We rent disinfection equipment to hospitals and care homes, where it is pushed, bumped and wiped down daily. We need a self-driving robot that treats empty rooms with UV-C light and disinfectant mist; we will buy 100 a year.

1. It drives at 1 m/s and turns on the spot within a 900 mm circle. It rolls over 12 mm door sills on damp floors, climbs ramps of 1 in 12 and holds on them without power.
2. At most 750 mm long, 650 mm wide and 1,400 mm high over everything, and 80 kg without liquid.
3. It rolls into our vans' transport cradles, whose side rails are 460 mm apart and 300 mm high.
4. At least 100 W of 254 nm lamp power, thrown forward and to both sides, from standard lamps.
5. It carries 10 kg of disinfectant and sends the mist out at the top. Staff empty it without lifting the liquid out. Leaks must not reach the electrics.
6. It runs three hours on a charge with light and mist on, from a 24 V battery. It recharges within eight hours, by plug or at our docks, which have two spring contacts 72 mm apart, 102 mm above the floor.
7. Light and mist stop when a person comes near, without relying on software. A stop button and an opened service door stop everything.
8. It has a touch screen on a VESA 75 mount. People lean on it: 150 N downward at its lower edge.
9. Empty, it withstands a sideways push of 15% of its weight at 1.2 m without tipping (IEC 60601-1).
10. Our depots replace dented panels, lamps and the battery with hand tools.

The designer's answer:

**What the floor and the people ask**

My mass budget is 62 kg dry, but the parts add up to about 69.2 kg. I therefore size for 79.2 kg filled, or 777 N. A ramp of 1 in 12 pulls with 777 × sin 4.8° = 65 N. A 75 mm caster at a 12 mm sill needs a push of tan(acos(25.5/37.5)) = 1.08 times its load.

**Design decisions**

1. **Turning circle: drive at mid-length.** Two driven wheels stand 330 mm apart in the middle of the base, with a swivel caster near each corner. The farthest point, the screen's lower corner, then sweeps about 385 mm. An axle at the rear caster row would save two casters, but that corner would sweep 577 mm, a circle of 1.15 m.

2. **Grip over sills: rigid casters, sprung wheels.** Six rigid wheels would leave the driven ones hanging in a dip.
   - Each hub motor sits in a 30 mm thick trailing arm of 6061, pivoted 100 mm ahead of the axle, with ±10 mm of travel.
   - The spring gives 7.56 N/mm × 24 mm = 181 N at 116 mm from the pivot. With about 34 N of own weight, each wheel presses with 245 N.
   - On a damp floor (friction 0.42) two wheels grip with 205 N. The front casters carry about 170 N and ask 183 N.
   - At full bump, 340 N × 34 mm on the hollow 17 mm axle, where its flat begins (333 mm³), gives 35 MPa.

3. **Torque without a gearbox.** Bought 24 V hub motors leave 204 mm between the spring bridges for a battery 170 mm wide. Each has two bearings and a spring-applied brake.

   | Per wheel | Needed | Available |
   |---|---|---|
   | Ramp | 65 N × 0.085 m / 2 = 2.8 N m | 5 N m rated |
   | Sill | 183 N × 0.085 m / 2 = 7.8 N m | 15 N m peak |
   | Holding on the ramp | 2.8 N m | 6 N m brake |

4. **Light on three sides: tubes at the front corners.** Three standard 30 W tubes give only 90 W, so there are four. Each front corner has one facing forward and one sideways. A lamp mast on the lid would reach 1,230 + 895 = 2,125 mm. The price is that the unguarded lamps are the widest part of the robot.

5. **Liquid behind, electrics in front.** A full-height partition with foam at both edges divides the cabinet. The tank stands in a drip tray whose pipe passes deck and chassis and ends under the robot, so a leak has its own way out. A low cock and hose empty the tank in place; the open cock's lever keeps the door from shutting.

6. **Mist by gravity return.** The fog chamber stands above the tank. A pump lifts liquid to it, and an overflow pipe holds 70 mm of depth and returns the rest. A chamber beside the tank would need a second pump for that. An ultrasonic atomiser makes the fog, and a 60 mm blower drives it up a 75 mm duct. The blower draws room air through its own filter and duct, and none from around the electrics.

7. **A frame that survives dents.** Four slotted 30 × 30 posts, rails, a 5 mm deck and a 4 mm head plate carry the load. The 1.5 mm panels close it, and carry little more than the lamps and the door. A self-supporting folded shell has fewer parts, but a dent in it would be a frame repair. The cabinet narrows by 30 mm on each side towards the top.

8. **A hand on the screen.** The bracket is 97 × 4 mm. At its bend, 150 N × 162 mm / 259 mm³ gives 94 MPa, against a yield of about 190 MPa. A stay behind the thin front panel leads the load into the partition.

9. **Stopping without software.** Seven presence sensors are wired to a safety relay. Its contacts break both the lamps' 230 V and the mist's 24 V. Stop button and door switch drop the main contactor, which also shuts the wheel brakes.

10. **Energy and charging.** The load is 319 W. A 24 V, 50 Ah pack gives 1,200 Wh × 0.8 / 319 W = 3.0 h. The dock contacts are 54 × 14 mm, which allows ±27 mm sideways and ±7 mm in height. Plug and dock each have a fuse and an ideal diode, so an idle inlet is dead.

11. **Leads that are hard to swap.** Motor cables leave through the hollow axles and hang in a bow under the chassis. Two trunks pass the deck in grommets. Each kind of circuit has its own plug shape, so only leads of one kind can still be swapped.

**Making 100 a year**

- Panels, plates and brackets: laser-cut, mostly folded sheet, which needs no tools of its own. Flanges stiffen the edges and carry the screws. Shelf and tank cradle are welded shut at their corners. Most are 5052, coated where they show; chassis and suspension brackets are S235.
- Posts, rails, trims and battens: sawn 6063 sections, drilled or tapped.
- Swing arms: milled from the side, so all pockets run through.
- Pillars, pins, spring seats and filler neck: turned.
- Tank: rotationally moulded HDPE, with large radii and an even 4 mm wall.
- Drip tray: vacuum-formed PVC with 4° of draft.
- Fog chamber: routed PP plates and sawn pipe; the wall is welded to the floor, and the lid comes off.
- Funnel, intake duct and contact block: printed PA12. The duct is open at both ends, so the powder runs out.
- Seals: cut foam, mostly squeezed by about a third.
- Bought: motors, casters, battery, relays, inverter, ballasts, computer, sensors, lamps, pump, atomiser and stainless screws.

**Assembly and service**

1. Fit casters, pillars and both drive modules to the chassis, then the power plate.
2. Build deck and frame, and lower them onto the pillars.
3. Slide in battery, sensor plate and scanner from the front; fit skirts and covers.
4. Fit the wired partition, then tray, tank, shelf, chamber, head plate, funnel and mist duct.
5. Lower the right wall with its lamp holders and the door; fit blower and intake duct from the open left side; lower the left wall, and connect both from the open front.
6. Close the front, fit the lid, test the stop chain, then twist in the tubes.

The battery leaves by the same way, once front cover, scanner and sensor plate are off. Its screws are reached from below, with the robot raised.

**Check against the brief**

1. Speed: met, 675°/s on an 85 mm radius is 1.0 m/s. Turning: met, 770 mm. Ramp: met, 141 N of braking against 65 N. Sill: to be tested. The casters have 205 N against 183 N, but from rest on a damp floor the driven wheels climb only 7 mm, so the robot must arrive rolling. The speed that this takes, and how it gets off a sill on which it was halted, must be worked out.
2. Size: met, 658 × 587 × 1,264 mm over screen, stop button and lamp holders. Mass: about 69 kg of the 80 allowed, to be weighed; side feet, tube guards and a larger battery must share the other 11 kg.
3. Cradle: met, 415 mm over the band; the lamps pass 46 mm above the rails.
4. Light: met, 120 W.
5. Liquid: met, 10 litres with room above; the drain works in place. Mist outlet: met, in the lid at 1,230 mm. Leaks: to be tested. The chamber's shelf and the tank's cradle are 320 mm wide and the tray only 252 mm, so drips from a flat plate could miss it. The edges of both therefore turn up by 7 mm and send drips inward, down the tank.
6. Running time: **missed** as the battery ages. A new pack gives 3.0 h with no reserve, which is to be tested. An aged pack will fall short: a larger one must be chosen, and its fit worked out. Charging: met, 50 Ah / 8.5 A is about six hours of the eight, which allow a pack of up to 68 Ah. Dock: met, the contacts' centres are 72 mm apart and 102 mm above the floor.
7. Stops: the circuit meets this; the sensors' coverage is to be tested. The scanner can't see the sides behind its slot, and a turn sweeps up to 385 − 205 = 180 mm beyond the skirts, so it could hit someone. Two range sensors in each side skirt, 165 mm ahead of and behind the middle, therefore stop a turn when anything is within 185 mm; their coverage is to be tested. The edge of a 900 mm circle is at least 450 − √(165² + 205²) = 187 mm from them, even at a slant, so the robot can still turn in it. On straight runs the controller mutes them, or the cradle's rails, (460 − 410) / 2 = 25 mm away, would halt the robot.
8. Screen: the VESA 75 mount is met, and the bracket holds, at 94 MPa. How far the 3 mm partition behind it gives is to be tested.
9. Tipping: **missed**. The casters' treads reach 165 mm from the middle, and leaning on its springs costs the robot 13 mm of that. Empty, it tips at 680 N × 152 mm / 1,200 mm = 86 N, and needs 102 N. With the casters on the falling side swivelled inward it is about 68 N. Even a base that filled the cradle would reach only about 99 N. A label against leaning is still to be added to the model, but the robot also needs side feet that catch it beyond the skirts and fold in for the cradle; their reach and height over sills must be worked out. The model below has neither these feet nor the larger battery nor the tubes' guards, and all three hold up its release, as do the welded band and the brakes' missing hand release under point 10. The weight of feet, battery and guards falls on the casters, so the sill's margin of 205 − 183 = 22 N must be worked out again.
10. Repair: met for panels, lamps and battery. A side skirt's top screws lie inside the cabinet, so the wall above it must come off first. The band is welded to the deck, so replacing a dented one with hand tools is **missed**: it must be screwed on instead. Protection from daily bumps is **missed**, as nothing guards the tubes against knocks. Against broken glass, each tube needs a wire guard, whose shadow and added width must be worked out, and also how the service panel still comes out between the battens. Pushing by hand isn't shown: without power the brakes resist with 141 N, so a hand release must be designed. Nor is daily wiping: which disinfectants the coatings, vents and sensor seats withstand must be settled, then tested.

design.py (build123d, millimetres) builds the pieces and their assembly, and ends with product, the parts list, where each made piece names the folder of its shop programs. Its other words: bodies: what moves as one, the first standing still; joins: how the copies of a body hold; joints: a tree, each at 0 in the pose drawn; after: joints that move first; holds_by: the pair that keeps a setting, or hand, or load; stops: copies that meet at the end of a range; rolls: how it runs on the floor; springs: their two ends; cables: drawn only; order: each copy with the way it comes from, and how far; show: about six seconds of the product at work; along: threaded on before the wire is fixed; carries: the load of its use; yearly: how many are made in a year; spec: the ratings, loads, sizes and flows of such a product; drives: what moves each axis; tools: tool points with their payload. Part 1 of 5:

FILE: design.py
"""Disinfection service robot: a tapered cabinet with four UV-C tubes and a mist outlet, on a base with two driven wheels.

The lamp end is the front and faces -x; the robot's left side faces -y.
"""
from math import atan, cos, degrees, radians, sin, tan

from build123d import *


# ---------------------------------------------------------------- stock and holes
SKIN = 1.5  # skirts, panels and door
PLATE = 3  # brackets, shelf, partition and lid
HEAVY = 4  # chassis, suspension, screen bracket and head plate
FOAM, FOAM_FITTED = 6, 4  # closed-cell EPDM for seals and pads, squeezed by about a third
THIN_FOAM, THIN_FOAM_FITTED = 4, 2.8  # seals round funnel and filler
EDGE_BREAK = (0.2, 0.5)  # the cut edges of covers, panels and plates are brushed round before bending and coating; they are drawn square
CLEAR = {3: 3.4, 4: 4.5, 5: 5.5, 6: 6.6, 8: 9}  # clearance holes by thread
CLINCH_HOLE = {4: 5.4, 5: 6.4, 6: 8.7}  # holes for self-clinching nuts
STANDOFF_HOLE, RIVET_NUT_D, RIVET_NUT_L, LEAD_HOLE = 4.2, 6, 9, 6
TIGHT = 0.06  # by which plugs, bushes and push-in sockets grip
CORD, CORD_FITTED, CORD_GROOVE = 3, 2.4, 3.6  # O-rings, squeezed by a fifth
PAD_L, PAD_W = 160, 20  # under the straps

# ---------------------------------------------------------------- base
BASE_L, BASE_W, BASE_R = 530, 410, 8  # over the skirts; inside radius of the corners
SKIRT_Z = 43.5
SKIRT_SEAM, SEAM_GAP = 200, 0.6
SKIRT_FLANGE, SKIRT_LIP, SKIRT_SCREW_IN = 20, 11, 14
SKIRT_LIP_X = 160  # the lower lip ends here, clear of the casters
SKIRT_TOP_X, SKIRT_FOOT_X = 125, 112  # screws of a side skirt
FRONT_TOP_Y, REAR_TOP_Y, COVER_FOOT_Y = 120, 142, 62  # screws of the covers; a key reaches the rear ones beside the drip tray
VENT_X, VENT_Z, VENT_HOLE, VENT_STEP, VENT_RINGS = -133, 154, 3, 7.2, 7
FAN_SIZE, FAN_DEPTH, FAN_PITCH, GUARD_T = 92, 20, 82.5, 1.5  # standard 92 mm fan frame
FILTER_T, FILTER_WINDOW, SPEAKER_DEPTH = 5, 75, 25
SCAN_Z, SCAN_SLOT, SCAN_SLOT_END = 135, 12, 230
SCAN_WEB, SCAN_WEB_Y = 5, 180  # two webs bridge the slot
DECK_TOP, DECK_T = 300, 5
DECK_Z = DECK_TOP - DECK_T
BAND_H, BAND_T, BAND_GAP = 25, 2, 0.5
DECK_L, DECK_W, DECK_R = BASE_L + 2 * BAND_GAP, BASE_W + 2 * BAND_GAP, BASE_R + SKIN + BAND_GAP
CHASSIS_Z = 100  # the casters' height
CHASSIS_TOP = CHASSIS_Z + HEAVY
PILLAR_D, PILLAR_L, PILLAR_THREAD = 20, DECK_Z - CHASSIS_TOP, 20
PILLARS = [(x, s * y) for x, y in ((-200, 179), (110, 174), (236, 179)) for s in (-1, 1)]
SPACER_L = CHASSIS_Z - SKIRT_Z - SKIN
LIGHT_L, LIGHT_Y, LIGHT_X, LIGHT_LEAD_X = 115, 194, 187, 218
# Two cliff sensors behind each cover look out and down through its windows, at the floor 680 mm beyond the casters
CLIFF_Y, CLIFF_Z, CLIFF_TILT, CLIFF_L = 150, 240, 22, 16
CLIFF_T, CLIFF_W, CLIFF_FOOT, CLIFF_DOWN, CLIFF_STUD_X, CLIFF_STUD_Z = 2, 32, 20, 17, 8, 12  # their brackets, from the bend
CLIFF_BEND_Z = CLIFF_Z + CLIFF_DOWN / cos(radians(CLIFF_TILT))

# Rear fittings, as (y, z)
STOP_AT, SWITCH_AT = (-68, 240), (-15, 183)
SOCKET_AT = (75, 232)
FITTING_HOLE, SENSOR_HOLE, SENSOR_THREAD = 22.3, 16.3, 16  # standard 22 mm control hole; M16 x 1 sensors
SENSOR_L, STOP_L, SWITCH_L, SOCKET_L = 22, 38, 32, 26  # behind the panel
CONTACT_Z, BLOCK_L, BLOCK_W, BLOCK_T = 102, 140, 22, 7
CONTACT_L, CONTACT_W, CONTACT_T, CONTACT_Y = 54, 14, 2, 36
CONTACT_STUD, CONTACT_HOLE, CONTACT_WASHER, CONTACT_WASHER_T = 25, 14, 20, 2
BACK_NUT_H = 3.2  # a plain nut holds each contact, and its ring terminal lies between that and a lock nut, metal on metal
FRONT_SONARS = [(y, 205) for y in (-135, -85, 85, 135)]
REAR_SONARS = [(y, 180) for y in (-135, 135)]
SIDE_SONARS = [(x, 235) for x in (-165, 165)]  # in each side skirt, as (x, z); they stop a turn

# ---------------------------------------------------------------- running gear
WHEEL_R, WHEEL_W, WHEEL_Y = 85, 46, 165
AXLE_D, AXLE_FLAT, AXLE_BORE = 17, 7.4, 12
CASTER_R, CASTER_TRAIL, CASTER_PLATE, CASTER_PITCH = 37.5, 20, 60, 46
CASTER_W, CASTER_GAP, CASTER_EDGE = 60, 26, 3  # twin wheels, whose outer treads stand as wide as the drive wheels and just swing inside the skirts
CASTERS = [(i * 198, s * 138) for i in (-1, 1) for s in (-1, 1)]
PIVOT_X, PIVOT_Z, PIVOT_D, BUSH_D, BUSH_FLANGE = -100, 72, 12, 14, 1
ARM_Y, ARM_W, ARM_BOSS, ARM_TOP, ARM_R = 118, 30, 13, 133, 6.5
ARM_HEAD_X, FORK_ROOT, FORK_TIP, FORK_LOW, FORK_HIGH = -20, 32, 60, 80.7, 123
ARM_SWING = 5.7  # degrees each way, 10 mm at the wheel
BUFFER_X, BUFFER_D, BUFFER_H = 48, 12, 4
CAP_T, CAP_L, CAP_SCREW_X, CAP_THREAD = 8, 46, 14, 14
CAP_SEAT = WHEEL_R - AXLE_FLAT + 0.3  # the arm stands back, so that the cap bears on the axle's flat
ARM_PLAY, PIN_PLAY = 0.8, 0.6  # end play of the arm and of its pin, more than the bent bracket's width scatters
CHEEK_GAP, CHEEK_L, CHEEK_SCREW_X = ARM_W + 2 * BUSH_FLANGE + ARM_PLAY, 56, 19
CHEEK_SPAN = CHEEK_GAP + 2 * HEAVY
PIN_GRIP, CLIP_GROOVE, CLIP_T = CHEEK_SPAN + PIN_PLAY, 9, 1.1
SPRING_X, SPRING_D, SPRING_WIRE, SPRING_COILS, SPRING_FREE, SPRING_FITTED = 16, 27, 3.2, 9, 86, 62
SEAT_D, SEAT_T, SEAT_SPIGOT, SEAT_SPIGOT_L, SEAT_PEG, SEAT_PEG_L = 28, 2, 19, 6, 8, 3
SEAT_HOLE = SEAT_PEG + 0.3
BRIDGE_Z = ARM_TOP + 2 * SEAT_T + SPRING_FITTED
BRIDGE_SPAN, BRIDGE_W, BRIDGE_FOOT, BRIDGE_SCREW_X = 118, 32, 26, 76

# ---------------------------------------------------------------- electrics
BATTERY_L, BATTERY_W, BATTERY_H, BATTERY_PLAY, BATTERY_SCREW_X = 250, 170, 150, 0.5, 138
TERMINAL, TERMINAL_X, TERMINAL_Y, TERMINAL_Z = (24, 22, 14), 100, 55, 9
CHARGE_PORT, CHARGE_PORT_AT = (20, 16, 12), (60, -66)  # the pack's own inlet, behind its protection board
BULKHEAD_X, BULKHEAD_FOOT, BULKHEAD_TAB, BULKHEAD_SCREW = 175, 25, 30, (159, 70)
POWER_PLATE_TOP, SENSOR_PLATE_TOP = 284, 271  # the sensor plate slides out under the band
SCANNER_X, SCANNER_D, SCANNER_PITCH = -222, 76, 40
BOARD_T, BOARD_R, STANDOFF_L = 1.6, 3, 10
CONTROL_BOARD, FUSE_BOARD, CHARGE_BOARD, BOARD_HOLE_IN = (120, 90), (130, 90), (90, 60), 5
FUSE_BOARD_AT, CHARGE_BOARD_AT, BASE_BOARD_AT, MIST_BOARD_AT = (80, 165), (-95, 145), (0, 225), (0, 905)
# Sockets and screw terminals on the boards, as (x, y)
OUTPUTS, INPUTS = ([(20 * k, y) for k in range(-2, 3)] for y in (36, -36))
BOARD_SUPPLY, BOARD_BUS = (-52, 16), (52, 0)
FUSED = {name: (x, -24) for name, x in (("converter", -44), ("base", -31), ("safety", -18), ("mist", 2), ("inverter", 15), ("drives", 33))}
LIVE_IN, LIVE_OUT, SWITCHED_IN, GROUND_IN = (-44, 30), (-22, 30), (33, 30), (54, -22)
CHARGE_INLETS, CHARGE_OUTLET = {"socket": (-22, -19), "dock": (22, -19)}, (0, -2)
XT30_PITCH, XT60_PITCH, SCREW_TERMINAL_H = 5, 7.2, 10
# Cased units: length, width and height of the case; each has an ear with one hole at both ends
EAR, EAR_T = 10, 2
DRIVER, CONTACTOR, SAFETY_RELAY, MAIN_FUSE = (132, 97, 31), (46, 40, 42), (90, 45, 23), (50, 24, 25)
INVERTER, CONVERTER, LAMP_RELAY, COMPUTER, BALLAST = (170, 100, 55), (74, 74, 32), (110, 50, 25), (116, 112, 45), (260, 36, 36)
DRIVER_AT = (-10, 139)  # under the deck, which is its heat sink
CONTACTOR_AT, SAFETY_RELAY_AT, MAIN_FUSE_AT = (0, 258), (-92, 205), (112, 262)
INVERTER_AT, CONVERTER_AT, LAMP_RELAY_AT, COMPUTER_AT, BALLAST_AT = (0, 450), (-70, 585), (58, 590), (0, 745), (108, 835)
DOSE_RELAY, DOSE_RELAY_AT = (64, 30, 30), (10, 332)
EARTH_BAR, EARTH_BAR_AT, EARTH_WAYS = (60, 12, 10), (0, 525), (-24, -12, 0, 12, 24)
# Plugs: width, thickness and length of the grip. Each kind of circuit has its own shape
BATTERY_PLUG, DRIVE_PLUG, MOTOR_PLUG = (13, 13, 13), (18, 10, 13), (21, 9, 13)
POWER_PLUG, COMPUTER_PLUG, SIGNAL_PLUG = (15, 11, 13), (14, 12, 13), (10, 8, 10)
MAINS_PLUG, LAMP_PLUG = (24, 13, 13), (13.5, 13.5, 13)
USB_PLUG, USB_NOSE = (12, 6.5, 13), (8.3, 2.5)  # standard USB-C
CODING_POSTS, CODING_POST_D = {MAINS_PLUG: (-6, 0, 6), LAMP_PLUG: (0,)}, 2  # they keep all smaller plugs out of the 230 V sockets
PLUG_NOSE, SOCKET_H, SIDE_SOCKET_Z = 7, 2, 12
GROMMET_HOLE, GROMMET_BORE, DECK_HOLE, DECK_BORE = 26, 20, 32, 26
POWER_GROMMETS, SENSOR_GROMMET = [(s * 56, 264) for s in (-1, 1)], (78, 160)
DECK_GROMMETS = [(-184, s * 70) for s in (-1, 1)]
CHASSIS_GROMMETS = [(140, s * 106) for s in (-1, 1)]
WALL_GROMMETS = [(s * 74, 835) for s in (-1, 1)]

# ---------------------------------------------------------------- cabinet
CAB_L, CAB_W, CAB_X = 490, 410, 20  # at its foot
CAB_H, TAPER = 923.5, 30  # up to the panels' top; each wall leans in by TAPER
LEAN = degrees(atan(TAPER / CAB_H))
SKEW = degrees(atan(sin(radians(LEAN))))  # slant of a wall's edge within that wall
TOP_L, TOP_W, PANEL_TOP = CAB_L - 2 * TAPER, CAB_W - 2 * TAPER, DECK_TOP + CAB_H
TRIM_W, TRIM_T, TRIM_FROM, TRIM_TO = 30, 3, 1.2, 945
SILL_H, SILL_STUDS, SILL_STUD_Z = 25, (-150, 0, 150), 15
STUD_IN, TRIM_STUDS = 23, (60, 330, 600, 870)
SIDE_MARGIN, SIDE_NOTCH = 17, (24.5, 32)  # where the side panels end behind the trims
SENSOR_IN, LOW_SENSOR_Z = 15, 22  # a presence sensor in each lamp trim, under the batten
HIGH_SENSOR_Z, REAR_SENSOR_Z = 810, 775  # one in each rear trim looks down on a bed beside the robot, and a third looks behind
# Two stiles behind the lamp trims back the front panels, which come off between the battens; all measured from the corner
STILE_T, STILE_X, STILE_Z, STILE_STUD_IN, STILE_STUDS = 2, (19.2, 62), (2.5, 921), 24, (70, 250, 445, 640, 880)
FRONT_MARGIN, FRONT_IN, FRONT_SPLIT = 45, TRIM_T - SKIN + 0.05, 672
PANEL_SCREW_IN, SERVICE_SCREWS, FRONT_SCREWS = 53.5, (40, 220, 400, 580), (700, 860)
SERVICE_FROM, SERVICE_FLANGE = 1, 12
INTAKE_Z, INTAKE_HOLE, INTAKE_RINGS = 715, 5, 4  # the blower's grille, in the right wall
FOOT_FLANGE, TOP_FLANGE, FLANGE_NOTCH, FLANGE_SCREW_IN = 23, 32, 48, 22
FLANGE_SCREW_X, LID_SCREW_X = 70, 155  # flush screws hold the lid down on its foam: three along each side, one in front and four round the funnel
LID_IN, LID_HOLE, LID_SINK = 4, 5, 9
LID_REAR_IN = 7  # leaves the door room to be pushed in, which frees its catch
LID_Z = PANEL_TOP + FOAM_FITTED
LID_TOP = LID_Z + PLATE
DOOR_GAP, DOOR_FLANGE, DOOR_FROM = 2, 11, 3
HINGE_R, HINGE_LEAF, HINGE_FROM, HINGE_L, HINGE_KNUCKLES = 6, 23, 45, 910, 7
HINGE_SCREW_OFF, HINGE_SCREWS = 15, (100, 370, 640, 900)
HINGE_HOLE, HINGE_SLOT = 4.8, 1.5  # ISO 273 coarse holes in the trim and slots in the door take up the pitch of the bought hinge
CATCH_Y, DOOR_SWITCH_Y, CATCH_SCREW_X, CATCH_PITCH, CATCH_H = -90, -40, 213, 28, 16
CATCH_SLOT, DOOR_SWITCH_GAP = 3, 4  # catch and switch are set in slots

# Frame of 30 x 30 profile with 8 mm slots
PROFILE, SLOT_W, SLOT_LIP, CORE_D, CORE_THREAD, KEY_HOLE = 30, 8.2, 2.2, 6.8, 24, 7
POST_X, POST_Y = 180, 145
HEAD_TOP, HEAD_IN = PANEL_TOP - SKIN, 12
HEAD_Z = HEAD_TOP - HEAVY
POST_L, SIDE_RAIL_L, CROSS_RAIL_L = HEAD_Z - DECK_TOP, 2 * POST_X - PROFILE, 2 * POST_Y - PROFILE
SIDE_RAIL_Z, CROSS_RAIL_Z = (410, 740), (375, 1170)
POSTS = [(CAB_X + i * POST_X, s * POST_Y) for i in (-1, 1) for s in (-1, 1)]
PARTITION_X, PARTITION_W, PARTITION_Z, PARTITION_SCREW_Y = CAB_X - POST_X + PROFILE / 2, 256, (DECK_TOP + 0.5, HEAD_Z - 0.5), 90
WALL_SEAL_LAP = 1  # by which the foam strips beside the partition are wider than their gaps

# Lamps: T8 tubes with G13 caps
TUBE_L, TUBE_D, TUBE_CAP, TUBE_PIN, TUBE_PIN_L, TUBE_PIN_PITCH = 895, 26, 14, 2.35, 7, 12.7
BATTEN, BATTEN_WALL, BATTEN_L, BATTEN_MID = 35, 2, 914, 505
BATTEN_OFF, FRONT_BATTEN_Y, BATTEN_SCREWS = 11, 26, (-350, 350)
LAMP_HOLE, LAMP_HOLE_OFF, LAMP_HOLE_Z, LAMP_BORE = 8, 10, 190, 5.5  # for 5 mm leads in grommets
BATTEN_NUTS = (*BATTEN_SCREWS, 0)  # the one in the middle is for the earth screw
TOOTHED_T, LUG_T, LUG_L, LUG_D = 0.5, 0.8, 15, 4  # earth washer and ring terminal
REFLECTOR_T, HOLDER_H, HOLDER_T, HOLDER_SCREW_X, HOLDER_SCREW_Z = 1, 40, 9, 10, 432
TUBE_OUT = BATTEN + REFLECTOR_T + HOLDER_H

# Front fittings, measured up the front wall
SCREEN_W, SCREEN_H, SCREEN_T, SCREEN_BACK, SCREEN_SLOPE = 250, 170, 10, 22, 49
SCREEN_Z, SCREEN_REACH, SCREEN_DOWN, VESA = 698, 44, 55, 75  # VESA 75 mount
SCREEN_BRACKET_W, SCREEN_FOOT, STAY_FOOT = VESA + 22, 74, 24
SCREEN_FOOT_SCREWS = [(x, SCREEN_Z + SCREEN_FOOT - 12) for x in (-36, 0, 36)]
CAMERA_W, CAMERA_D, CAMERA_H, CAMERA_Z = 90, 35, 25, 924
CAMERA_TILT, CAMERA_LEG = 32, 36  # it looks down at the floor ahead
CAMERA_SCREW_X, CAMERA_SCREW_Y = 15, 26
CAMERA_STUDS = [(s * CAMERA_SCREW_X, CAMERA_Z - CAMERA_LEG + 8) for s in (-1, 1)]
FRONT_SENSORS = [(s * 55, 810) for s in (-1, 1)]
FRONT_LEAD_HOLES, FRONT_LEAD_HOLE = [(75, 688), (-36, 840)], 16  # they pass a standard USB-C plug, 12.35 x 6.5 at the most

# ---------------------------------------------------------------- mist
OUTLET_X, OUTLET_D, FILLER_X, FILLER_D = -18, 175, 167, 30
TRAY_L, TRAY_W, TRAY_H, TRAY_T, TRAY_RIM, TRAY_DRAFT = 340, 236, 16, 2.7, 8, 4  # 3 mm sheet, thinned in forming
TRAY_X, TRAY_Z = 75, DECK_TOP + 0.1  # on double-sided tape
TANK_L, TANK_W, TANK_H, TANK_WALL, TANK_R, TANK_END_R = 280, 210, 255, 4, 14, 10
STRAP_X, STRAP_L, STRAP_H, STRAP_FLANGE = CAB_X + POST_X + PROFILE / 2, 316, 30, 14
TANK_X = STRAP_X - FOAM_FITTED - TANK_L / 2
BEARER_D, BEARER_H, BEARERS = 30, 17, [(TANK_X + k * 105, s * 70) for k in (-1, 0, 1) for s in (-1, 1)]  # they hold the tank above the tray's rim
TANK_Z = TRAY_Z + TRAY_T + BEARER_H
TANK_TOP = TANK_Z + TANK_H
WAIST_Z, WAIST_H, WAIST_IN, WAIST_FLANK = 440, 32, 6, 20  # stiffens the tank's sides, and takes the cradle
CRADLE_Z, CRADLE_X, CRADLE_SCREW_X = SIDE_RAIL_Z[0] + PROFILE / 2, (-99, 150), (-35, 132)
PAN_H, PAN_R = 10, 10  # cradle and shelf are wider than the drip tray, so their edges are turned up
TANK_CAP_AT, TANK_CAP_D, PROBE_AT, PROBE_D = (80, 42), 90, (5, -55), 16
SEAL_HOLE = {10: 16, 16: 22, 32: 40, 40: 48}  # the tank's holes, by the pipe that each seals
SEAL_LIP, SEAL_LIP_T, SEAL_GRIP, RUBBER_GRIP = 3, 2, 0.6, 0.3
SPILL_AT, SPILL_D, SPILL_WALL, SPILL_Z, SPILL_L = (159, -38), 16, 1.5, TANK_Z - 2.5, 295
DRAIN_D, DRAIN_WALL, DRAIN_L = 20, 1.5, 230  # under the spill pipe, from the tray to below the chassis
COCK_Y, COCK_HOLE, COCK_BUSH, COCK_OUT, COCK_D, COCK_PLUG_D = TANK_CAP_AT[1], 16.5, 14, 29, 24, 16  # the drain cock, in line with the hand hole
COCK_LEVER, COCK_LEVER_W, COCK_STEM_D, COCK_PLAY, PICK_UP_GAP, COLLET_GAP = 32, 6, 8, 0.03, 3, 2
HOSE_D, HOSE_BORE, HOSE_GRIP, HOSE_BEND, HOSE_TOP = 14, 10, 20, 42, 640  # stowed, its mouth is above the tank
HOSE_Y, HOSE_HOLDER_THREAD = COCK_Y + COCK_D / 2 + HOSE_GRIP + HOSE_BEND, 9
SHELF_Z, SHELF_X, SHELF_SCREW_X = SIDE_RAIL_Z[1] + PROFILE / 2, (-95, 182), (-70, 150)
CHAMBER_X, CHAMBER_D, CHAMBER_WALL, CHAMBER_H, CHAMBER_PLATE, CHAMBER_T = 35, 200, 5, 170, 216, 10
GROOVE_PLAY, TIE_PITCH, SEAL_D, SEAL_W, SEAL_SQUEEZE = 0.5, 184, 207, 10, 1.8
# Ring grooves: outer radius, inner radius, depth
FLOOR_GROOVE = (CHAMBER_D / 2 + GROOVE_PLAY, CHAMBER_D / 2 - CHAMBER_WALL - GROOVE_PLAY, 3)
LID_GROOVE = (SEAL_D / 2 + GROOVE_PLAY / 2, SEAL_D / 2 - SEAL_W - GROOVE_PLAY / 2, FOAM)
FLOOR_Z = SHELF_Z + PLATE
WALL_Z = FLOOR_Z + CHAMBER_T - FLOOR_GROOVE[2]
CHAMBER_LID_Z = WALL_Z + CHAMBER_H - SEAL_SQUEEZE
SLEEVE_D, SLEEVE_WALL, SLEEVE_L = 10, 2, CHAMBER_LID_Z - FLOOR_Z - CHAMBER_T
OVERFLOW_AT, OVERFLOW_D, LIQUID = (75, -40), 40, 70
DIP_Z, DIP_L, COUPLING_GAP, COUPLING_GRIP, COUPLING_D = 355, 255, 44, 22, 48
OVERFLOW_Z = DIP_Z + DIP_L + COUPLING_GAP
COUPLING_Z, COUPLING_L = DIP_Z + DIP_L - COUPLING_GRIP, COUPLING_GAP + 2 * COUPLING_GRIP
OVERFLOW_L = FLOOR_Z + CHAMBER_T + LIQUID - OVERFLOW_Z
# Holes in the pipes: diameter, height above the pipe's foot
DRAIN_HOLE, SPILL_HOLE = (2, OVERFLOW_L - LIQUID + 1.5), (10, 238)
PUMP_D, PUMP_L, PUMP_PITCH, PUMP_FLANGE_T = 38, 80, 54, 3
PUMP_DROP, SPACER_THREAD, COLLAR_D, COLLAR_L = 40, 12, 13, 2  # it hangs on spacers, so that fingers reach the release collar of its upper port
PUMP_Z = SHELF_Z - PUMP_DROP
FEED_AT, FEED_D, FEED_BORE, FEED_SOCKET, ELBOW_LEG = (-10, 50), 10, 8, 12, 22
FEED_Z, FEED_L, SUCTION_L = PUMP_Z, 140, 310
SUCTION_Z = PUMP_Z - PUMP_L + FEED_SOCKET - SUCTION_L  # leaves room to push the tube down out of the pump
ELBOW_Z = FEED_Z + FEED_L - FEED_SOCKET + ELBOW_LEG
COCK_Z = TANK_Z + TANK_WALL + PICK_UP_GAP + ELBOW_LEG  # an elbow inside the tank reaches down to its floor
ATOMISER_AT, FLOAT_AT, STEM_L = (62, 42), (-5, -55), 22
BLOWER_X, BLOWER_SIZE, BLOWER_H, BLOWER_PITCH, BLOWER_HOLE = 84, 60, 25, 50, 56  # standard 60 mm fan frame
BLOWER_TOP = CHAMBER_LID_Z + CHAMBER_T + BLOWER_H
# The intake duct's sections: width, height, corner radius
INTAKE_THROAT, INTAKE_MOUTH, INTAKE_RIM = (40, 54, 8), (76, 76, 20), (90, 90, 24)
INTAKE_WALL, INTAKE_FLANGE, INTAKE_RIM_T, INTAKE_BEND = 2, 5, 3, 40
BAFFLE_W, BAFFLE_H, TONGUE_L, TONGUE_H, TONGUE_PLAY = 184, 62, 160, 2, 0.2
DUCT_D, DUCT_WALL, DUCT_TOP, PIPE_WALL, FILLER_PIPE_D = 75, 3, 1170, 2, 32
DUCT_SEAT_D, DUCT_SEAT = DUCT_D + 0.3, 6  # the duct stands in the chamber's lid, and slides up through the funnel to free it
DUCT_Z = CHAMBER_LID_Z + CHAMBER_T - DUCT_SEAT
DUCT_L = DUCT_TOP - DUCT_Z
DUCT_LEAD, DUCT_LEAD_ANGLE, DUCT_LEAD_R = 3, 18, 2  # lead-in for the funnel's O-ring, by ISO 3601-2
DUCT_TIP_D = DUCT_D - 2 * DUCT_LEAD * tan(radians(DUCT_LEAD_ANGLE))
NECK_SPIGOT, NECK_SPIGOT_L, NECK_FLANGE, NECK_HOLE, NECK_BORE, NECK_THROAT, BUNG_L = 27.2, 70, 44, 29, 20, 16, 12
NECK_GRIP, NECK_RING_Z, NECK_GROOVE_D, NECK_GROOVE_W = 16, -63, 24.8, 3  # for an O-ring 24 x 2
FILLER_PIPE_L = 620  # it slides down into the tank to free it, and its seal holds it there
FILLER_PIPE_Z = HEAD_TOP - NECK_SPIGOT_L + NECK_GRIP - FILLER_PIPE_L
FUNNEL_SCREW_R, FUNNEL_FLANGE_R, FUNNEL_RING_Z = 96, 103, DUCT_TOP - 14
FLANGE_T = LID_Z - HEAD_TOP - THIN_FOAM_FITTED  # of funnel and neck
FUNNEL_BOSS_D = 7.5  # the lid is screwed down on these, which sets the squeeze of the funnel's seal

SIDES = (-1, 1)
UP, DOWN = (0, 0, 1), (0, 0, -1)
ON_FLOOR = (Align.CENTER, Align.CENTER, Align.MIN)
HANGING = (Align.CENTER, Align.CENTER, Align.MAX)


# ================================================================ places
def aim(at, way):
    """A place whose z axis points along way."""
    return Plane(origin=at, z_dir=way).location


def square(pitch, x=0, y=0):
    return [(x + i * pitch / 2, y + s * pitch / 2) for i in SIDES for s in SIDES]


def facing_rear(x):
    """On an upright plate at x, seen from behind: across is +y, then up."""
    return Plane((x, 0, 0), (0, 1, 0), (1, 0, 0)).location


def facing_front(x):
    """On an upright plate at x, seen from ahead: across is -y, then up."""
    return Plane((x, 0, 0), (0, -1, 0), (-1, 0, 0)).location


def inward(x, y, z):
    """In a wall, whose y runs inward: a place that points into the robot."""
    return aim((x, y, z), (0, 1, 0))


def outward(x, y, z):
    return aim((x, y, z), (0, -1, 0))


def edge(length, hand):
    """Along a wall's slanted edge; from there the wall lies toward x * hand."""
    return Location((-hand * length / 2, 0, 0), (0, hand * SKEW, 0))


def board_holes(size, at=(0, 0)):
    return [(at[0] + i * (size[0] / 2 - BOARD_HOLE_IN), at[1] + s * (size[1] / 2 - BOARD_HOLE_IN)) for i in SIDES for s in SIDES]


def ears(units):
    """The screws of cased units, each given as (size, place on its plate)."""
    return [place * Pos(i * (size[0] + EAR) / 2, 0) for size, place in units for i in SIDES]


def on_rear(*spots):
    return [facing_rear(BASE_L / 2) * Pos(*p) for p in spots]


def on_face(size, plug, *spots):
    """Sockets on top of a cased unit, as (plug, place)."""
    return [(plug, Pos(x, y, size[2] + SOCKET_H)) for x, y in spots]


def on_side(size, plug, side, *along):
    """Sockets in a long side of a cased unit, as (plug, place)."""
    return [(plug, Plane((x, side * (size[1] / 2 + SOCKET_H), SIDE_SOCKET_Z), (1, 0, 0), (0, side, 0)).location) for x in along]


def on_end(size, plug, end, *spots):
    """Sockets in an end of a cased unit, as (plug, place)."""
    return [(plug, Plane((end * size[0] / 2, y, z), (0, 1, 0), (end, 0, 0)).location) for y, z in spots]


# Skirts and walls: x runs along them, y inward
LEFT_SKIRT, RIGHT_SKIRT = (Rot(Z=turn) * Pos(0, -BASE_W / 2) for turn in (0, 180))
FRONT_COVER, REAR_COVER = (Rot(Z=turn) * Pos(0, -BASE_L / 2) for turn in (-90, 90))
LEFT_FOOT, RIGHT_FOOT = (Pos(CAB_X, 0, DECK_TOP) * Rot(Z=turn) * Pos(0, -CAB_W / 2) for turn in (0, 180))
FRONT_FOOT = Pos(CAB_X, 0, DECK_TOP) * Rot(Z=-90) * Pos(0, -CAB_L / 2)
LEANING = Rot(X=-LEAN)
SIDE_WALLS = [LEFT_FOOT * LEANING, RIGHT_FOOT * LEANING]
FRONT_FACE = FRONT_FOOT * LEANING * Pos(0, FRONT_IN)
LEFT_FRONT, LEFT_REAR, RIGHT_REAR, RIGHT_FRONT = (wall * edge(CAB_L, hand) for wall in SIDE_WALLS for hand in (1, -1))
LAMP_CORNERS = [(LEFT_FRONT, 1), (RIGHT_FRONT, -1)]
DOOR = RIGHT_REAR * Rot(Z=-90) * edge(CAB_W, -1).inverse()
HINGE = RIGHT_REAR * Pos(-HINGE_R, TRIM_W + DOOR_GAP / 2, HINGE_FROM)
STRIKE = DOOR * inward(CATCH_Y, SKIN, HEAD_Z - CATCH_H / 2 - DECK_TOP)
CATCH_REACH = (STRIKE * Pos(0, 0, SKIN)).position.X - CATCH_SCREW_X
BATTENS = [
    corner * place * Pos(0, 0, BATTEN_MID) * Rot(Y=0 if hand > 0 else 180)
    for corner, hand in LAMP_CORNERS
    for place in (Pos(0, 0), Pos(0, FRONT_BATTEN_Y) * Rot(Z=-90 * hand))
]
ENDS = (Rot(Y=0), Rot(Y=180))
SCREEN_ON_BRACKET = Pos(0, -SCREEN_REACH, 0) * Rot(X=SCREEN_SLOPE) * Pos(0, -SCREEN_DOWN, HEAVY / 2)
SCREEN = FRONT_FACE * Pos(0, 0, SCREEN_Z) * SCREEN_ON_BRACKET
STAY_LOW, STAY_HIGH = ((FRONT_FACE * Pos(0, SKIN + PLATE / 2, SCREEN_Z + z)).position for z in (-2, SCREEN_FOOT + 4))
STAY_SCREWS = [Pos(s * 30, STAY_HIGH.Z + STAY_FOOT - 9) for s in SIDES]
EARTH_SEATS = [Plane(batten * inward(BATTEN_OFF, TRIM_T, 0)) for batten in BATTENS]
EARTH_SEATS = [Plane(seat.origin, Vector(UP).cross(seat.z_dir), seat.z_dir).location for seat in EARTH_SEATS]  # y is up
CAMERA_ON_BRACKET = Pos(0, -PLATE / 2, 0) * Rot(X=CAMERA_TILT) * Pos(0, -PLATE / 2, PLATE / 2)
CAMERA = FRONT_FACE * Pos(0, 0, CAMERA_Z) * CAMERA_ON_BRACKET
# Wheel motors: z runs inboard along the axle, y is up
MOTORS = [Plane((0, s * WHEEL_Y, WHEEL_R), (s, 0, 0), (0, -s, 0)).location for s in SIDES]
POWER_PLATE, SENSOR_PLATE, PARTITION = facing_rear(BULKHEAD_X), facing_front(-BULKHEAD_X), facing_front(PARTITION_X)
POWER_UNITS = [(CONTACTOR, Pos(*CONTACTOR_AT)), (SAFETY_RELAY, Pos(*SAFETY_RELAY_AT)), (MAIN_FUSE, Pos(*MAIN_FUSE_AT))]
DECK_UNITS = [(DRIVER, Pos(*DRIVER_AT) * Rot(X=180))]
BALLASTS = [Pos(s * BALLAST_AT[0], BALLAST_AT[1]) * Rot(Z=90) for s in (1, -1)]
PARTITION_UNITS = [(INVERTER, Pos(*INVERTER_AT)), (CONVERTER, Pos(*CONVERTER_AT)), (LAMP_RELAY, Pos(*LAMP_RELAY_AT)), (COMPUTER, Pos(*COMPUTER_AT)), *[(BALLAST, b) for b in BALLASTS], (EARTH_BAR, Pos(*EARTH_BAR_AT)), (DOSE_RELAY, Pos(*DOSE_RELAY_AT))]
UNITS = dict(zip(
    ("Motor driver-1", "Contactor-1", "Safety relay-1", "Main fuse-1", "Inverter-1", "Converter-1", "Lamp relay-1", "Computer-1", "Ballast-1", "Ballast-2", "Earth bar-1", "Dose relay-1"),
    [(size, plate * place) for plate, units in ((Pos(0, 0, DECK_Z), DECK_UNITS), (POWER_PLATE, POWER_UNITS), (PARTITION, PARTITION_UNITS)) for size, place in units],
))
SOCKETS = {
    # Left and right motor with its brake, supply, left and right encoder, CAN, safe torque off
    DRIVER: on_face(DRIVER, MOTOR_PLUG, (40, 32), (40, -16)) + on_face(DRIVER, DRIVE_PLUG, (0, 0)) + on_face(DRIVER, SIGNAL_PLUG, (40, 16), (40, -32), (-44, 24), (-44, -16)),
    # In, out, coil with mirror contact
    CONTACTOR: on_face(CONTACTOR, BATTERY_PLUG, (-12, 0), (12, 0)) + on_side(CONTACTOR, SIGNAL_PLUG, -1, -12),
    # Supply, stop button, door switch, computer; charging socket, contactor, driver, lamp relay
    SAFETY_RELAY: on_face(SAFETY_RELAY, POWER_PLUG, (33, -11)) + on_face(SAFETY_RELAY, SIGNAL_PLUG, (-11, -11), (-33, 11), (-33, -11), (11, -11), (33, 11), (11, 11), (-11, 11)),
    # In, out
    MAIN_FUSE: on_face(MAIN_FUSE, BATTERY_PLUG, (-12, 0), (12, 0)),
    INVERTER: on_end(INVERTER, POWER_PLUG, -1, (-25, 25)) + on_end(INVERTER, MAINS_PLUG, 1, (25, 25)),
    CONVERTER: on_side(CONVERTER, POWER_PLUG, -1, -10) + on_side(CONVERTER, COMPUTER_PLUG, 1, -10),
    # In, left ballast, right ballast; front sensors, low side sensors, the three high sensors; safety relay, computer; the mist's supply in and out
    LAMP_RELAY: on_side(LAMP_RELAY, MAINS_PLUG, -1, 20) + on_side(LAMP_RELAY, MAINS_PLUG, 1, 20, -36)
    + on_face(LAMP_RELAY, SIGNAL_PLUG, (14, 12), (-42, 12), (42, -12), (-42, -12), (14, -12), (-14, -12), (42, 12))
    + on_side(LAMP_RELAY, POWER_PLUG, -1, -36) + on_face(LAMP_RELAY, POWER_PLUG, (-14, 12)),
    # In, out, coil
    DOSE_RELAY: on_end(DOSE_RELAY, POWER_PLUG, -1, (0, 13)) + on_face(DOSE_RELAY, POWER_PLUG, (-16, 0)) + on_face(DOSE_RELAY, SIGNAL_PLUG, (16, 0)),
    # Supply; base board, CAN, loudspeaker, safety relay; mist board, lamp relay; scanner, screen, camera
    COMPUTER: on_side(COMPUTER, COMPUTER_PLUG, -1, -44) + on_side(COMPUTER, SIGNAL_PLUG, -1, -22, -6, 26, 42) + on_side(COMPUTER, SIGNAL_PLUG, 1, 20, 0)
    + on_side(COMPUTER, USB_PLUG, -1, 10) + on_side(COMPUTER, USB_PLUG, 1, 44, -44),
    # Supply, two lower lamp holders, two upper ones
    BALLAST: on_end(BALLAST, MAINS_PLUG, -1, (0, SIDE_SOCKET_Z)) + [socket for end in SIDES for socket in on_end(BALLAST, LAMP_PLUG, end, (-8, 27), (8, 27))],
    EARTH_BAR: [],
}
PLUG_KINDS = {
    "Battery plug": BATTERY_PLUG, "Drive plug": DRIVE_PLUG, "Motor plug": MOTOR_PLUG, "Power plug": POWER_PLUG,
    "Computer plug": COMPUTER_PLUG, "Signal plug": SIGNAL_PLUG, "Mains plug": MAINS_PLUG, "Lamp plug": LAMP_PLUG, "USB plug": USB_PLUG,
}
PLUG_PLACES = {kind: [(unit, place * at) for unit, (size, place) in UNITS.items() for plug, at in SOCKETS[size] if plug == kind] for kind in PLUG_KINDS.values()}
BOARDS = [(POWER_PLATE, FUSE_BOARD, FUSE_BOARD_AT), (SENSOR_PLATE, CONTROL_BOARD, BASE_BOARD_AT), (PARTITION, CONTROL_BOARD, MIST_BOARD_AT), (POWER_PLATE, CHARGE_BOARD, CHARGE_BOARD_AT)]
FUSE_BOARD_PLACE, BASE_BOARD, MIST_BOARD, CHARGE_BOARD_PLACE = (plate * Pos(*at, STANDOFF_L - PLATE) for plate, _, at in BOARDS)
VENTS = [skirt * Plane((x, SKIN, VENT_Z), (1, 0, 0), (0, 1, 0)).location for skirt, x in ((LEFT_SKIRT, VENT_X), (RIGHT_SKIRT, -VENT_X))]
INTAKE_ON_WALL = Plane((CAB_X - BLOWER_X, TRIM_T + SKIN, INTAKE_Z), (1, 0, 0), (0, 1, 0)).location
INTAKE = SIDE_WALLS[1] * INTAKE_ON_WALL
DUCT_MOUTH = INTAKE * Pos(0, 0, FILTER_T + FOAM_FITTED)
COCK = facing_rear(TANK_X + TANK_L / 2) * Pos(COCK_Y, COCK_Z)
COCK_AXIS = COCK * Pos(0, 0, COCK_OUT) * Rot(X=-90)  # z is up, and x runs along the hose
PICK_UP = Pos(TANK_X + TANK_L / 2 - COCK_BUSH - COLLET_GAP - ELBOW_LEG, COCK_Y, COCK_Z)
HOSE_HOLDER = facing_rear(STRAP_X + SKIN) * Pos(HOSE_Y, WAIST_Z)
SONARS = [facing_front(-BASE_L / 2) * Pos(*p) for p in FRONT_SONARS] + on_rear(*REAR_SONARS)
# Left front, left rear, right front, right rear; y is up
SKIRT_SONARS = [skirt * Plane((hand * x, 0, z), (1, 0, 0), (0, -1, 0)).location for skirt, hand in ((LEFT_SKIRT, 1), (RIGHT_SKIRT, -1)) for x, z in SIDE_SONARS]
PRESENCE = [FRONT_FACE * outward(x, 0, z) for x, z in FRONT_SENSORS]
SIDE_SENSORS = [corner * outward(hand * SENSOR_IN, 0, LOW_SENSOR_Z) for corner, hand in LAMP_CORNERS]
HIGH_SENSORS = [LEFT_REAR * outward(-SENSOR_IN, 0, HIGH_SENSOR_Z), RIGHT_REAR * outward(SENSOR_IN, 0, HIGH_SENSOR_Z), LEFT_REAR * aim((0, SENSOR_IN, REAR_SENSOR_Z), (1, 0, 0))]
CLIFF_SEATS = [Pos(s * CLIFF_Y, SKIN, CLIFF_BEND_Z) for s in SIDES]  # on a cover
CLIFF_BRACKETS = [end * seat for end in (FRONT_COVER, REAR_COVER) for seat in CLIFF_SEATS]
CLIFF_STUDS = [inward(s * CLIFF_STUD_X, 0, CLIFF_STUD_Z) for s in SIDES]  # on a bracket
CLIFF_ON_BRACKET = Rot(X=CLIFF_TILT) * outward(0, 0, -CLIFF_DOWN)
CLIFFS = [bracket * CLIFF_ON_BRACKET for bracket in CLIFF_BRACKETS]
STOP, SWITCH, CHARGER = on_rear(STOP_AT, SWITCH_AT, SOCKET_AT)
CONTACTS = on_rear(*[(s * CONTACT_Y, CONTACT_Z) for s in SIDES])
CONTACT_LUGS = [contact * Rot(Y=180) * Pos(0, 0, SKIN + CONTACT_WASHER_T + BACK_NUT_H) for contact in CONTACTS]  # y is up

# Screws that two pieces share, as (x, y)
SKIRT_TOP_SCREWS = [(CAB_X + i * SKIRT_TOP_X, s * (BASE_W / 2 - SKIRT_SCREW_IN)) for s in SIDES for i in SIDES]
SKIRT_TOP_SCREWS += [(i * (BASE_L / 2 - SKIRT_SCREW_IN), s * y) for i, y in zip(SIDES, (FRONT_TOP_Y, REAR_TOP_Y)) for s in SIDES]
SKIRT_FOOT_SCREWS = [(i * SKIRT_FOOT_X, s * (BASE_W / 2 - SKIRT_SCREW_IN)) for s in SIDES for i in SIDES]
SKIRT_FOOT_SCREWS += [(i * (BASE_L / 2 - SKIRT_SCREW_IN), s * COVER_FOOT_Y) for i in SIDES for s in SIDES]
CASTER_SCREWS = [p for x, y in CASTERS for p in square(CASTER_PITCH, x, y)]
CHEEK_SCREWS = [(PIVOT_X + i * CHEEK_SCREW_X, s * ARM_Y) for s in SIDES for i in SIDES]
BRIDGE_SCREWS = [(SPRING_X + i * BRIDGE_SCREW_X, s * ARM_Y) for s in SIDES for i in SIDES]
BATTERY_SCREWS = [(i * BATTERY_SCREW_X, s * 13) for i in SIDES for s in SIDES]

BULKHEAD_SCREWS = [(i * BULKHEAD_SCREW[0], s * BULKHEAD_SCREW[1]) for i in SIDES for s in SIDES]
LIGHT_LEADS = [(i * LIGHT_LEAD_X, s * LIGHT_Y) for i in SIDES for s in SIDES]
SCANNER_SCREWS = square(SCANNER_PITCH, SCANNER_X)
FLANGE_SCREWS = [(CAB_X - TOP_L / 2 + FLANGE_SCREW_IN, s * FLANGE_SCREW_X) for s in SIDES]
FLANGE_SCREWS += [(CAB_X + i * FLANGE_SCREW_X, s * (TOP_W / 2 - FLANGE_SCREW_IN)) for s in SIDES for i in SIDES]
LID_SCREWS = [(CAB_X + i * LID_SCREW_X, s * (TOP_W / 2 - FLANGE_SCREW_IN)) for s in SIDES for i in (-1, 0, 1)]
LID_SCREWS += [(CAB_X - TOP_L / 2 + FLANGE_SCREW_IN, 0)]
FUNNEL_SCREWS = [(OUTLET_X + FUNNEL_SCREW_R * cos(radians(a)), FUNNEL_SCREW_R * sin(radians(a))) for a in (45, 135, 225, 315)]
HEAD_NUTS = FLANGE_SCREWS + LID_SCREWS + FUNNEL_SCREWS
CATCH_SCREWS = [(CATCH_SCREW_X, y + s * CATCH_PITCH / 2) for y in (CATCH_Y, DOOR_SWITCH_Y) for s in SIDES]
RAIL_SCREWS = [(x, s * POST_Y, z + PROFILE / 2) for z, row in zip(SIDE_RAIL_Z, (CRADLE_SCREW_X, SHELF_SCREW_X)) for s in SIDES for x in row]
PUMP_STUDS = [(FEED_AT[0], FEED_AT[1] + s * PUMP_PITCH / 2) for s in SIDES]
# What passes the tank's top in a rubber seal, as (diameter, place)
TANK_PIPES = [(OVERFLOW_D, OVERFLOW_AT), (FILLER_PIPE_D, (FILLER_X, 0)), (FEED_D, FEED_AT), (PROBE_D, PROBE_AT), (SPILL_D, SPILL_AT)]
PARTITION_SCREWS = [(s * PARTITION_SCREW_Y, z) for z in CROSS_RAIL_Z for s in SIDES]


# ================================================================ sketches
def strip(path, t, r=None):
    """The section of a bent sheet: path runs along the middle of the metal; the inside radius is r, or t."""
    r = r or t
    points = [Vector(*p) for p in path]
    lefts = [Vector(a.Y - b.Y, b.X - a.X).normalized() for a, b in zip(points, points[1:])]
    mitres = [(a + b) * (t / 2 / (1 + a.dot(b))) for a, b in zip([lefts[0], *lefts], [*lefts, lefts[-1]])]
    face = Face(Wire.make_polygon([p + m for p, m in zip(points, mitres)] + [p - m for p, m in zip(points, mitres)][::-1]))
    for p, m, a, b in zip(points[1:], mitres[1:], lefts, lefts[1:]):
        inside = m if a.cross(b).Z > 0 else -m
        for corner, radius in ((p + inside, r), (p - inside, r + t)):
            face = face.fillet_2d(radius, [face.vertices().sort_by_distance(corner)[0]])
    return face if face.normal_at().Z > 0 else -face


def hat(span, height, foot, t):
    """A hat section that stands on y = 0; span and height are inside sizes, foot is measured from the inside of a leg."""
    half = [(span / 2 + foot, t / 2), (span / 2 + t / 2, t / 2), (span / 2 + t / 2, height + t / 2)]
    return strip(half + [(-x, y) for x, y in half[::-1]], t)


def profile_section():
    """Standard 30 x 30 profile with four 8 mm slots."""
    face, lip = PROFILE / 2, PROFILE / 2 - SLOT_LIP
    half = [(face, -SLOT_W / 2), (lip, -SLOT_W / 2), (lip, -8.25), (10, -8.25), (6, -4.25)]
    with BuildSketch() as section:
        RectangleRounded(PROFILE, PROFILE, 2)
        with PolarLocations(0, 4):
            Polygon(*(half + [(x, -y) for x, y in half[::-1]])[::-1], align=None, mode=Mode.SUBTRACT)
        Circle(CORE_D / 2, mode=Mode.SUBTRACT)
        with GridLocations(23.2, 23.2, 2, 2):
            Circle(1.7, mode=Mode.SUBTRACT)
    return section.sketch


def turned(points):
    """Half the section of a round piece, from (radius, z) points."""
    return Face(Wire.make_polygon([(r, 0, z) for r, z in points]))


def grille(d, rings):
    """A round field of holes."""
    with BuildSketch() as field:
        Circle(d / 2)
        for ring in range(1, rings + 1):
            with PolarLocations(ring * VENT_STEP, 6 * ring):
                Circle(d / 2)
    return field.sketch


def holes(d, places, depth=None):
    """Holes in the piece being built: through it all, or so deep to either side of each place."""
    with Locations(*places):
        Hole(d / 2, depth)


# ================================================================ chassis and running gear
def make_chassis():
    with BuildPart() as chassis:
        with BuildSketch() as plan:
            RectangleRounded(BASE_L - 2 * SKIN - 1, BASE_W - 2 * SKIN - 1, BASE_R)
            with Locations(*[(0, s * BASE_W / 2) for s in SIDES]):
                RectangleRounded(2 * WHEEL_R + 14, BASE_W - 2 * WHEEL_Y + WHEEL_W + 6, 5, mode=Mode.SUBTRACT)
            with Locations(*[((ARM_HEAD_X - 18 + FORK_ROOT + 8) / 2, s * (ARM_Y + 10)) for s in SIDES]):
                RectangleRounded(FORK_ROOT - ARM_HEAD_X + 26, ARM_W + 26, 5, mode=Mode.SUBTRACT)
            with GridLocations(110, 1, 2, 1):
                RectangleRounded(70, 90, 15, mode=Mode.SUBTRACT)
            with Locations((BASE_L / 2, 0)):
                RectangleRounded(70, 2 * CONTACT_Y + 28, 5, mode=Mode.SUBTRACT)
        extrude(amount=HEAVY)
        holes(CLEAR[8], PILLARS)
        holes(CLEAR[6], CHEEK_SCREWS + BATTERY_SCREWS + BULKHEAD_SCREWS)
        holes(CLINCH_HOLE[6], CASTER_SCREWS + BRIDGE_SCREWS)
        holes(CLEAR[3], SCANNER_SCREWS)
        holes(4, SKIRT_FOOT_SCREWS)
        holes(LEAD_HOLE, LIGHT_LEADS)
        holes(GROMMET_HOLE, CHASSIS_GROMMETS)
        holes(DRAIN_D + 2, [SPILL_AT])
    return chassis.part


def make_pillar():
    with BuildPart() as pillar:
        Cylinder(PILLAR_D / 2, PILLAR_L, align=ON_FLOOR)
        chamfer(pillar.edges().filter_by(GeomType.CIRCLE), 0.5)
        tapped = turned([(0, 0), (4, 0), (4, PILLAR_THREAD), (3.4, PILLAR_THREAD), (3.4, PILLAR_THREAD + 5), (0, PILLAR_THREAD + 7)])
        for end in (Pos(0, 0, 0), Pos(0, 0, PILLAR_L) * Rot(X=180)):
            revolve(end * tapped, Axis.Z, mode=Mode.SUBTRACT)
    return pillar.part


def arm_outline():
    """The swing arm from the side, about its pivot."""
    low, high = PIVOT_Z - ARM_BOSS, PIVOT_Z + ARM_BOSS
    corners = [  # x, z, radius
        (PIVOT_X - ARM_BOSS, low, ARM_BOSS - 1), (PIVOT_X + 20, low, 20), (-CAP_L / 2 - 3, CAP_SEAT, ARM_R), (CAP_L / 2 + 3, CAP_SEAT, ARM_R), (FORK_ROOT + 4, FORK_LOW - 12, 5),
        (FORK_TIP, FORK_LOW - 12, 3), (FORK_TIP, FORK_LOW, 3), (FORK_ROOT, FORK_LOW, ARM_R), (FORK_ROOT, FORK_HIGH, ARM_R), (FORK_TIP, FORK_HIGH, 3),
        (FORK_TIP, ARM_TOP, 3), (0, ARM_TOP, 4), (ARM_HEAD_X, ARM_TOP - 22, 10), (ARM_HEAD_X, 93, ARM_R), (PIVOT_X + 20, high, 20), (PIVOT_X - ARM_BOSS, high, ARM_BOSS - 1),
    ]
    with BuildSketch() as outline:
        Polygon(*[(x - PIVOT_X, z - PIVOT_Z) for x, z, _ in corners], align=None)
        for x, z, radius in corners:
            fillet(outline.vertices().sort_by_distance((x - PIVOT_X, z - PIVOT_Z, 0))[0], radius)
        with Locations((-PIVOT_X, WHEEL_R + AXLE_D / 2 - PIVOT_Z - 18)):
            SlotOverall(36, AXLE_D + 0.1, rotation=90, mode=Mode.SUBTRACT)
    return outline.sketch


ARM_CAP_HOLES = [(i * CAP_SCREW_X - PIVOT_X, 0, CAP_SEAT - PIVOT_Z) for i in SIDES]
ARM_SEAT_HOLE = (SPRING_X - PIVOT_X, 0, ARM_TOP - PIVOT_Z)


def make_swing_arm():
    with BuildPart() as arm:
        extrude(Plane.XZ * arm_outline(), amount=ARM_W / 2, both=True)
        holes(BUSH_D, [inward(0, 0, 0)])
        chamfer([e for e in arm.edges().filter_by(GeomType.CIRCLE) if abs(e.radius - BUSH_D / 2) < 0.01], 0.4)
        holes(6, ARM_CAP_HOLES, CAP_THREAD)
        holes(5, ARM_CAP_HOLES, CAP_THREAD + 3)
        holes(SEAT_HOLE, [ARM_SEAT_HOLE], SEAT_PEG_L + 2)
    return arm.part


def make_axle_cap():
    with BuildPart() as cap:
        with BuildSketch():
            RectangleRounded(CAP_L, ARM_W - 4, 3)
        extrude(amount=CAP_T)
        holes(CLEAR[6], [(i * CAP_SCREW_X, 0) for i in SIDES])
    return cap.part


def make_pivot_bracket():
    """Hangs under the chassis; its origin is on the pivot."""
    y, top = (CHEEK_GAP + HEAVY) / 2, CHASSIS_Z - PIVOT_Z - HEAVY / 2
    with BuildPart() as bracket:
        extrude(Plane.YZ * strip([(-y, -ARM_BOSS), (-y, top), (y, top), (y, -ARM_BOSS)], HEAVY), amount=CHEEK_L / 2, both=True)
        fillet(bracket.edges().filter_by(Axis.Y).group_by(Axis.Z)[0], 6)
        holes(PIVOT_D + 0.03, [inward(0, 0, 0)])
        holes(CLINCH_HOLE[6], [(i * CHEEK_SCREW_X, 0) for i in SIDES])
    return bracket.part


def pivot_pin_profile():
    r, groove = PIVOT_D / 2 - 0.02, CLIP_GROOVE / 2
    end = -PIN_GRIP - CLIP_T - 2
    return [(8, 2), (8, 0), (r, 0), (r, -PIN_GRIP), (groove, -PIN_GRIP), (groove, -PIN_GRIP - CLIP_T - 0.05), (r, -PIN_GRIP - CLIP_T - 0.05), (r, end + 0.6), (r - 0.6, end)]


def make_pivot_pin():
    side = pivot_pin_profile()
    with BuildPart() as pin:
        revolve(turned([(0, side[0][1]), *side, (0, side[-1][1])]), Axis.Z)
    return pin.part


def make_spring():
    """Presses its wheel down hard enough to push the casters over a door sill, and leaves all four on the floor when the tank is empty."""
    # The coils are drawn as their envelope
    with BuildPart() as spring:
        Cylinder(SPRING_D / 2, SPRING_FITTED, align=ON_FLOOR)
        Hole(SPRING_D / 2 - SPRING_WIRE)
    return spring.part


def make_spring_seat():
    with BuildPart() as seat:
        Cylinder(SEAT_D / 2, SEAT_T, align=ON_FLOOR)
        Cylinder(SEAT_SPIGOT / 2, SEAT_T + SEAT_SPIGOT_L, align=ON_FLOOR)
        Cylinder(SEAT_PEG / 2, SEAT_PEG_L, align=HANGING)
        chamfer(seat.edges().sort_by(Axis.Z)[-1], 1)
        chamfer(seat.edges().sort_by(Axis.Z)[0], 0.5)
    return seat.part


def make_spring_bridge():
    with BuildPart() as bridge:
        extrude(Plane.XZ * hat(BRIDGE_SPAN, BRIDGE_Z - CHASSIS_TOP, BRIDGE_FOOT, HEAVY), amount=BRIDGE_W / 2, both=True)
        holes(CLEAR[6], [(i * BRIDGE_SCREW_X, 0) for i in SIDES])
        holes(SEAT_HOLE, [(0, 0)])
    return bridge.part


# ================================================================ inside the base
def make_battery_tray():
    y = BATTERY_W / 2 + BATTERY_PLAY + SKIN / 2
    with BuildPart() as tray:
        extrude(Plane.YZ * strip([(-y, 22), (-y, SKIN / 2), (y, SKIN / 2), (y, 22)], SKIN), amount=BATTERY_SCREW_X + 9, both=True)
        holes(CLEAR[6], BATTERY_SCREWS)
    return tray.part


def make_battery_strap():
    with BuildPart() as strap:
        extrude(Plane.XZ * hat(BATTERY_L + 2 * BATTERY_PLAY, BATTERY_H + FOAM_FITTED, 23.5, SKIN), amount=24, both=True)
        holes(CLINCH_HOLE[6], BATTERY_SCREWS)
    return strap.part


def make_strap_pad():
    """Sticks to a strap, and presses on the battery or the tank."""
    with BuildPart() as foam:
        with BuildSketch():
            RectangleRounded(PAD_L, PAD_W, 2)
        extrude(amount=-FOAM)
    return foam.part


def bulkhead(width, top, nuts, standoffs, windows):
    """An upright plate with two feet behind it. Its face is z = 0, and y is the height above the floor."""
    root = CHASSIS_TOP + 2 * PLATE + 2
    with BuildPart() as plate:
        with BuildSketch(Plane.XY.offset(-PLATE)):
            with Locations((0, (root + top) / 2)):
                RectangleRounded(width, top - root, 5)
        extrude(amount=PLATE)
        foot = CHASSIS_TOP + PLATE / 2
        for s in SIDES:
            tab = Plane.YZ.offset(s * BULKHEAD_SCREW[1]) * strip([(root + 5, -PLATE / 2), (foot, -PLATE / 2), (foot, -BULKHEAD_FOOT)], PLATE)
            extrude(tab, amount=BULKHEAD_TAB / 2, both=True)
        holes(CLINCH_HOLE[6], [inward(s * BULKHEAD_SCREW[1], foot, BULKHEAD_SCREW[0] - BULKHEAD_X) for s in SIDES], PLATE)
        holes(STANDOFF_HOLE, standoffs)
        holes(GROMMET_HOLE, windows)
        if nuts:
            holes(CLINCH_HOLE[4], nuts)
    return plate.part


def make_power_plate():
    return bulkhead(300, POWER_PLATE_TOP, ears(POWER_UNITS), board_holes(FUSE_BOARD, FUSE_BOARD_AT) + board_holes(CHARGE_BOARD, CHARGE_BOARD_AT), POWER_GROMMETS)


def make_sensor_plate():
    return bulkhead(200, SENSOR_PLATE_TOP, [], board_holes(CONTROL_BOARD, BASE_BOARD_AT), [SENSOR_GROMMET])


def circuit_board(size):
    with BuildPart() as board:
        with BuildSketch():
            RectangleRounded(*size, BOARD_R)
        extrude(amount=BOARD_T)
        holes(3.2, board_holes(size))
    return board.part


def make_control_board():
    return circuit_board(CONTROL_BOARD)


def make_fuse_board():
    return circuit_board(FUSE_BOARD)


def make_charge_board():
    return circuit_board(CHARGE_BOARD)


# ================================================================ skirts and deck
def make_left_skirt():
    top, low, half = DECK_Z - SKIN / 2, SKIRT_Z + SKIN / 2, SKIRT_SEAM - SEAM_GAP / 2
    with BuildPart() as skirt:
        extrude(Plane.YZ * strip([(SKIRT_FLANGE + 1, top), (SKIN / 2, top), (SKIN / 2, SKIRT_Z)], SKIN), amount=half, both=True)
        with Locations((0, 0, SKIRT_Z)):
            Box(2 * SKIRT_LIP_X + 4, 10, 2 * SKIN + 2, align=ON_FLOOR, mode=Mode.SUBTRACT)
        extrude(Plane.YZ * strip([(SKIN / 2, SKIRT_Z + 10), (SKIN / 2, low), (SKIRT_FLANGE + 1, low)], SKIN), amount=SKIRT_LIP_X, both=True)
        # The flanges are cut back for wheel and pillars, and keep two ears each
        for z, middle, spread in ((SKIRT_Z, 0, SKIRT_FOOT_X), (DECK_Z - SKIN, CAB_X, SKIRT_TOP_X)):
            with BuildSketch(Plane.XY.offset(z)):
                with Locations((0, SKIRT_LIP + 10)):
                    Rectangle(2 * half, 20)
                with Locations(*[(middle + i * spread, SKIRT_LIP) for i in SIDES]):
                    RectangleRounded(24, 19, 4, mode=Mode.SUBTRACT)
            extrude(amount=SKIN, mode=Mode.SUBTRACT)
        extrude(Plane.XZ * Pos(VENT_X, VENT_Z) * grille(VENT_HOLE, VENT_RINGS), amount=-SKIN, mode=Mode.SUBTRACT)
        holes(4, [inward(x, 0, z) for x, z in square(FAN_PITCH, VENT_X, VENT_Z)], 2 * SKIN)
        holes(SENSOR_HOLE, [inward(x, 0, z) for x, z in SIDE_SONARS], 2 * SKIN)
        holes(CLINCH_HOLE[4], [(CAB_X + i * SKIRT_TOP_X, SKIRT_SCREW_IN, top) for i in SIDES], SKIN)
        holes(CLEAR[4], [(i * SKIRT_FOOT_X, SKIRT_SCREW_IN, low) for i in SIDES], SKIN)
    return skirt.part
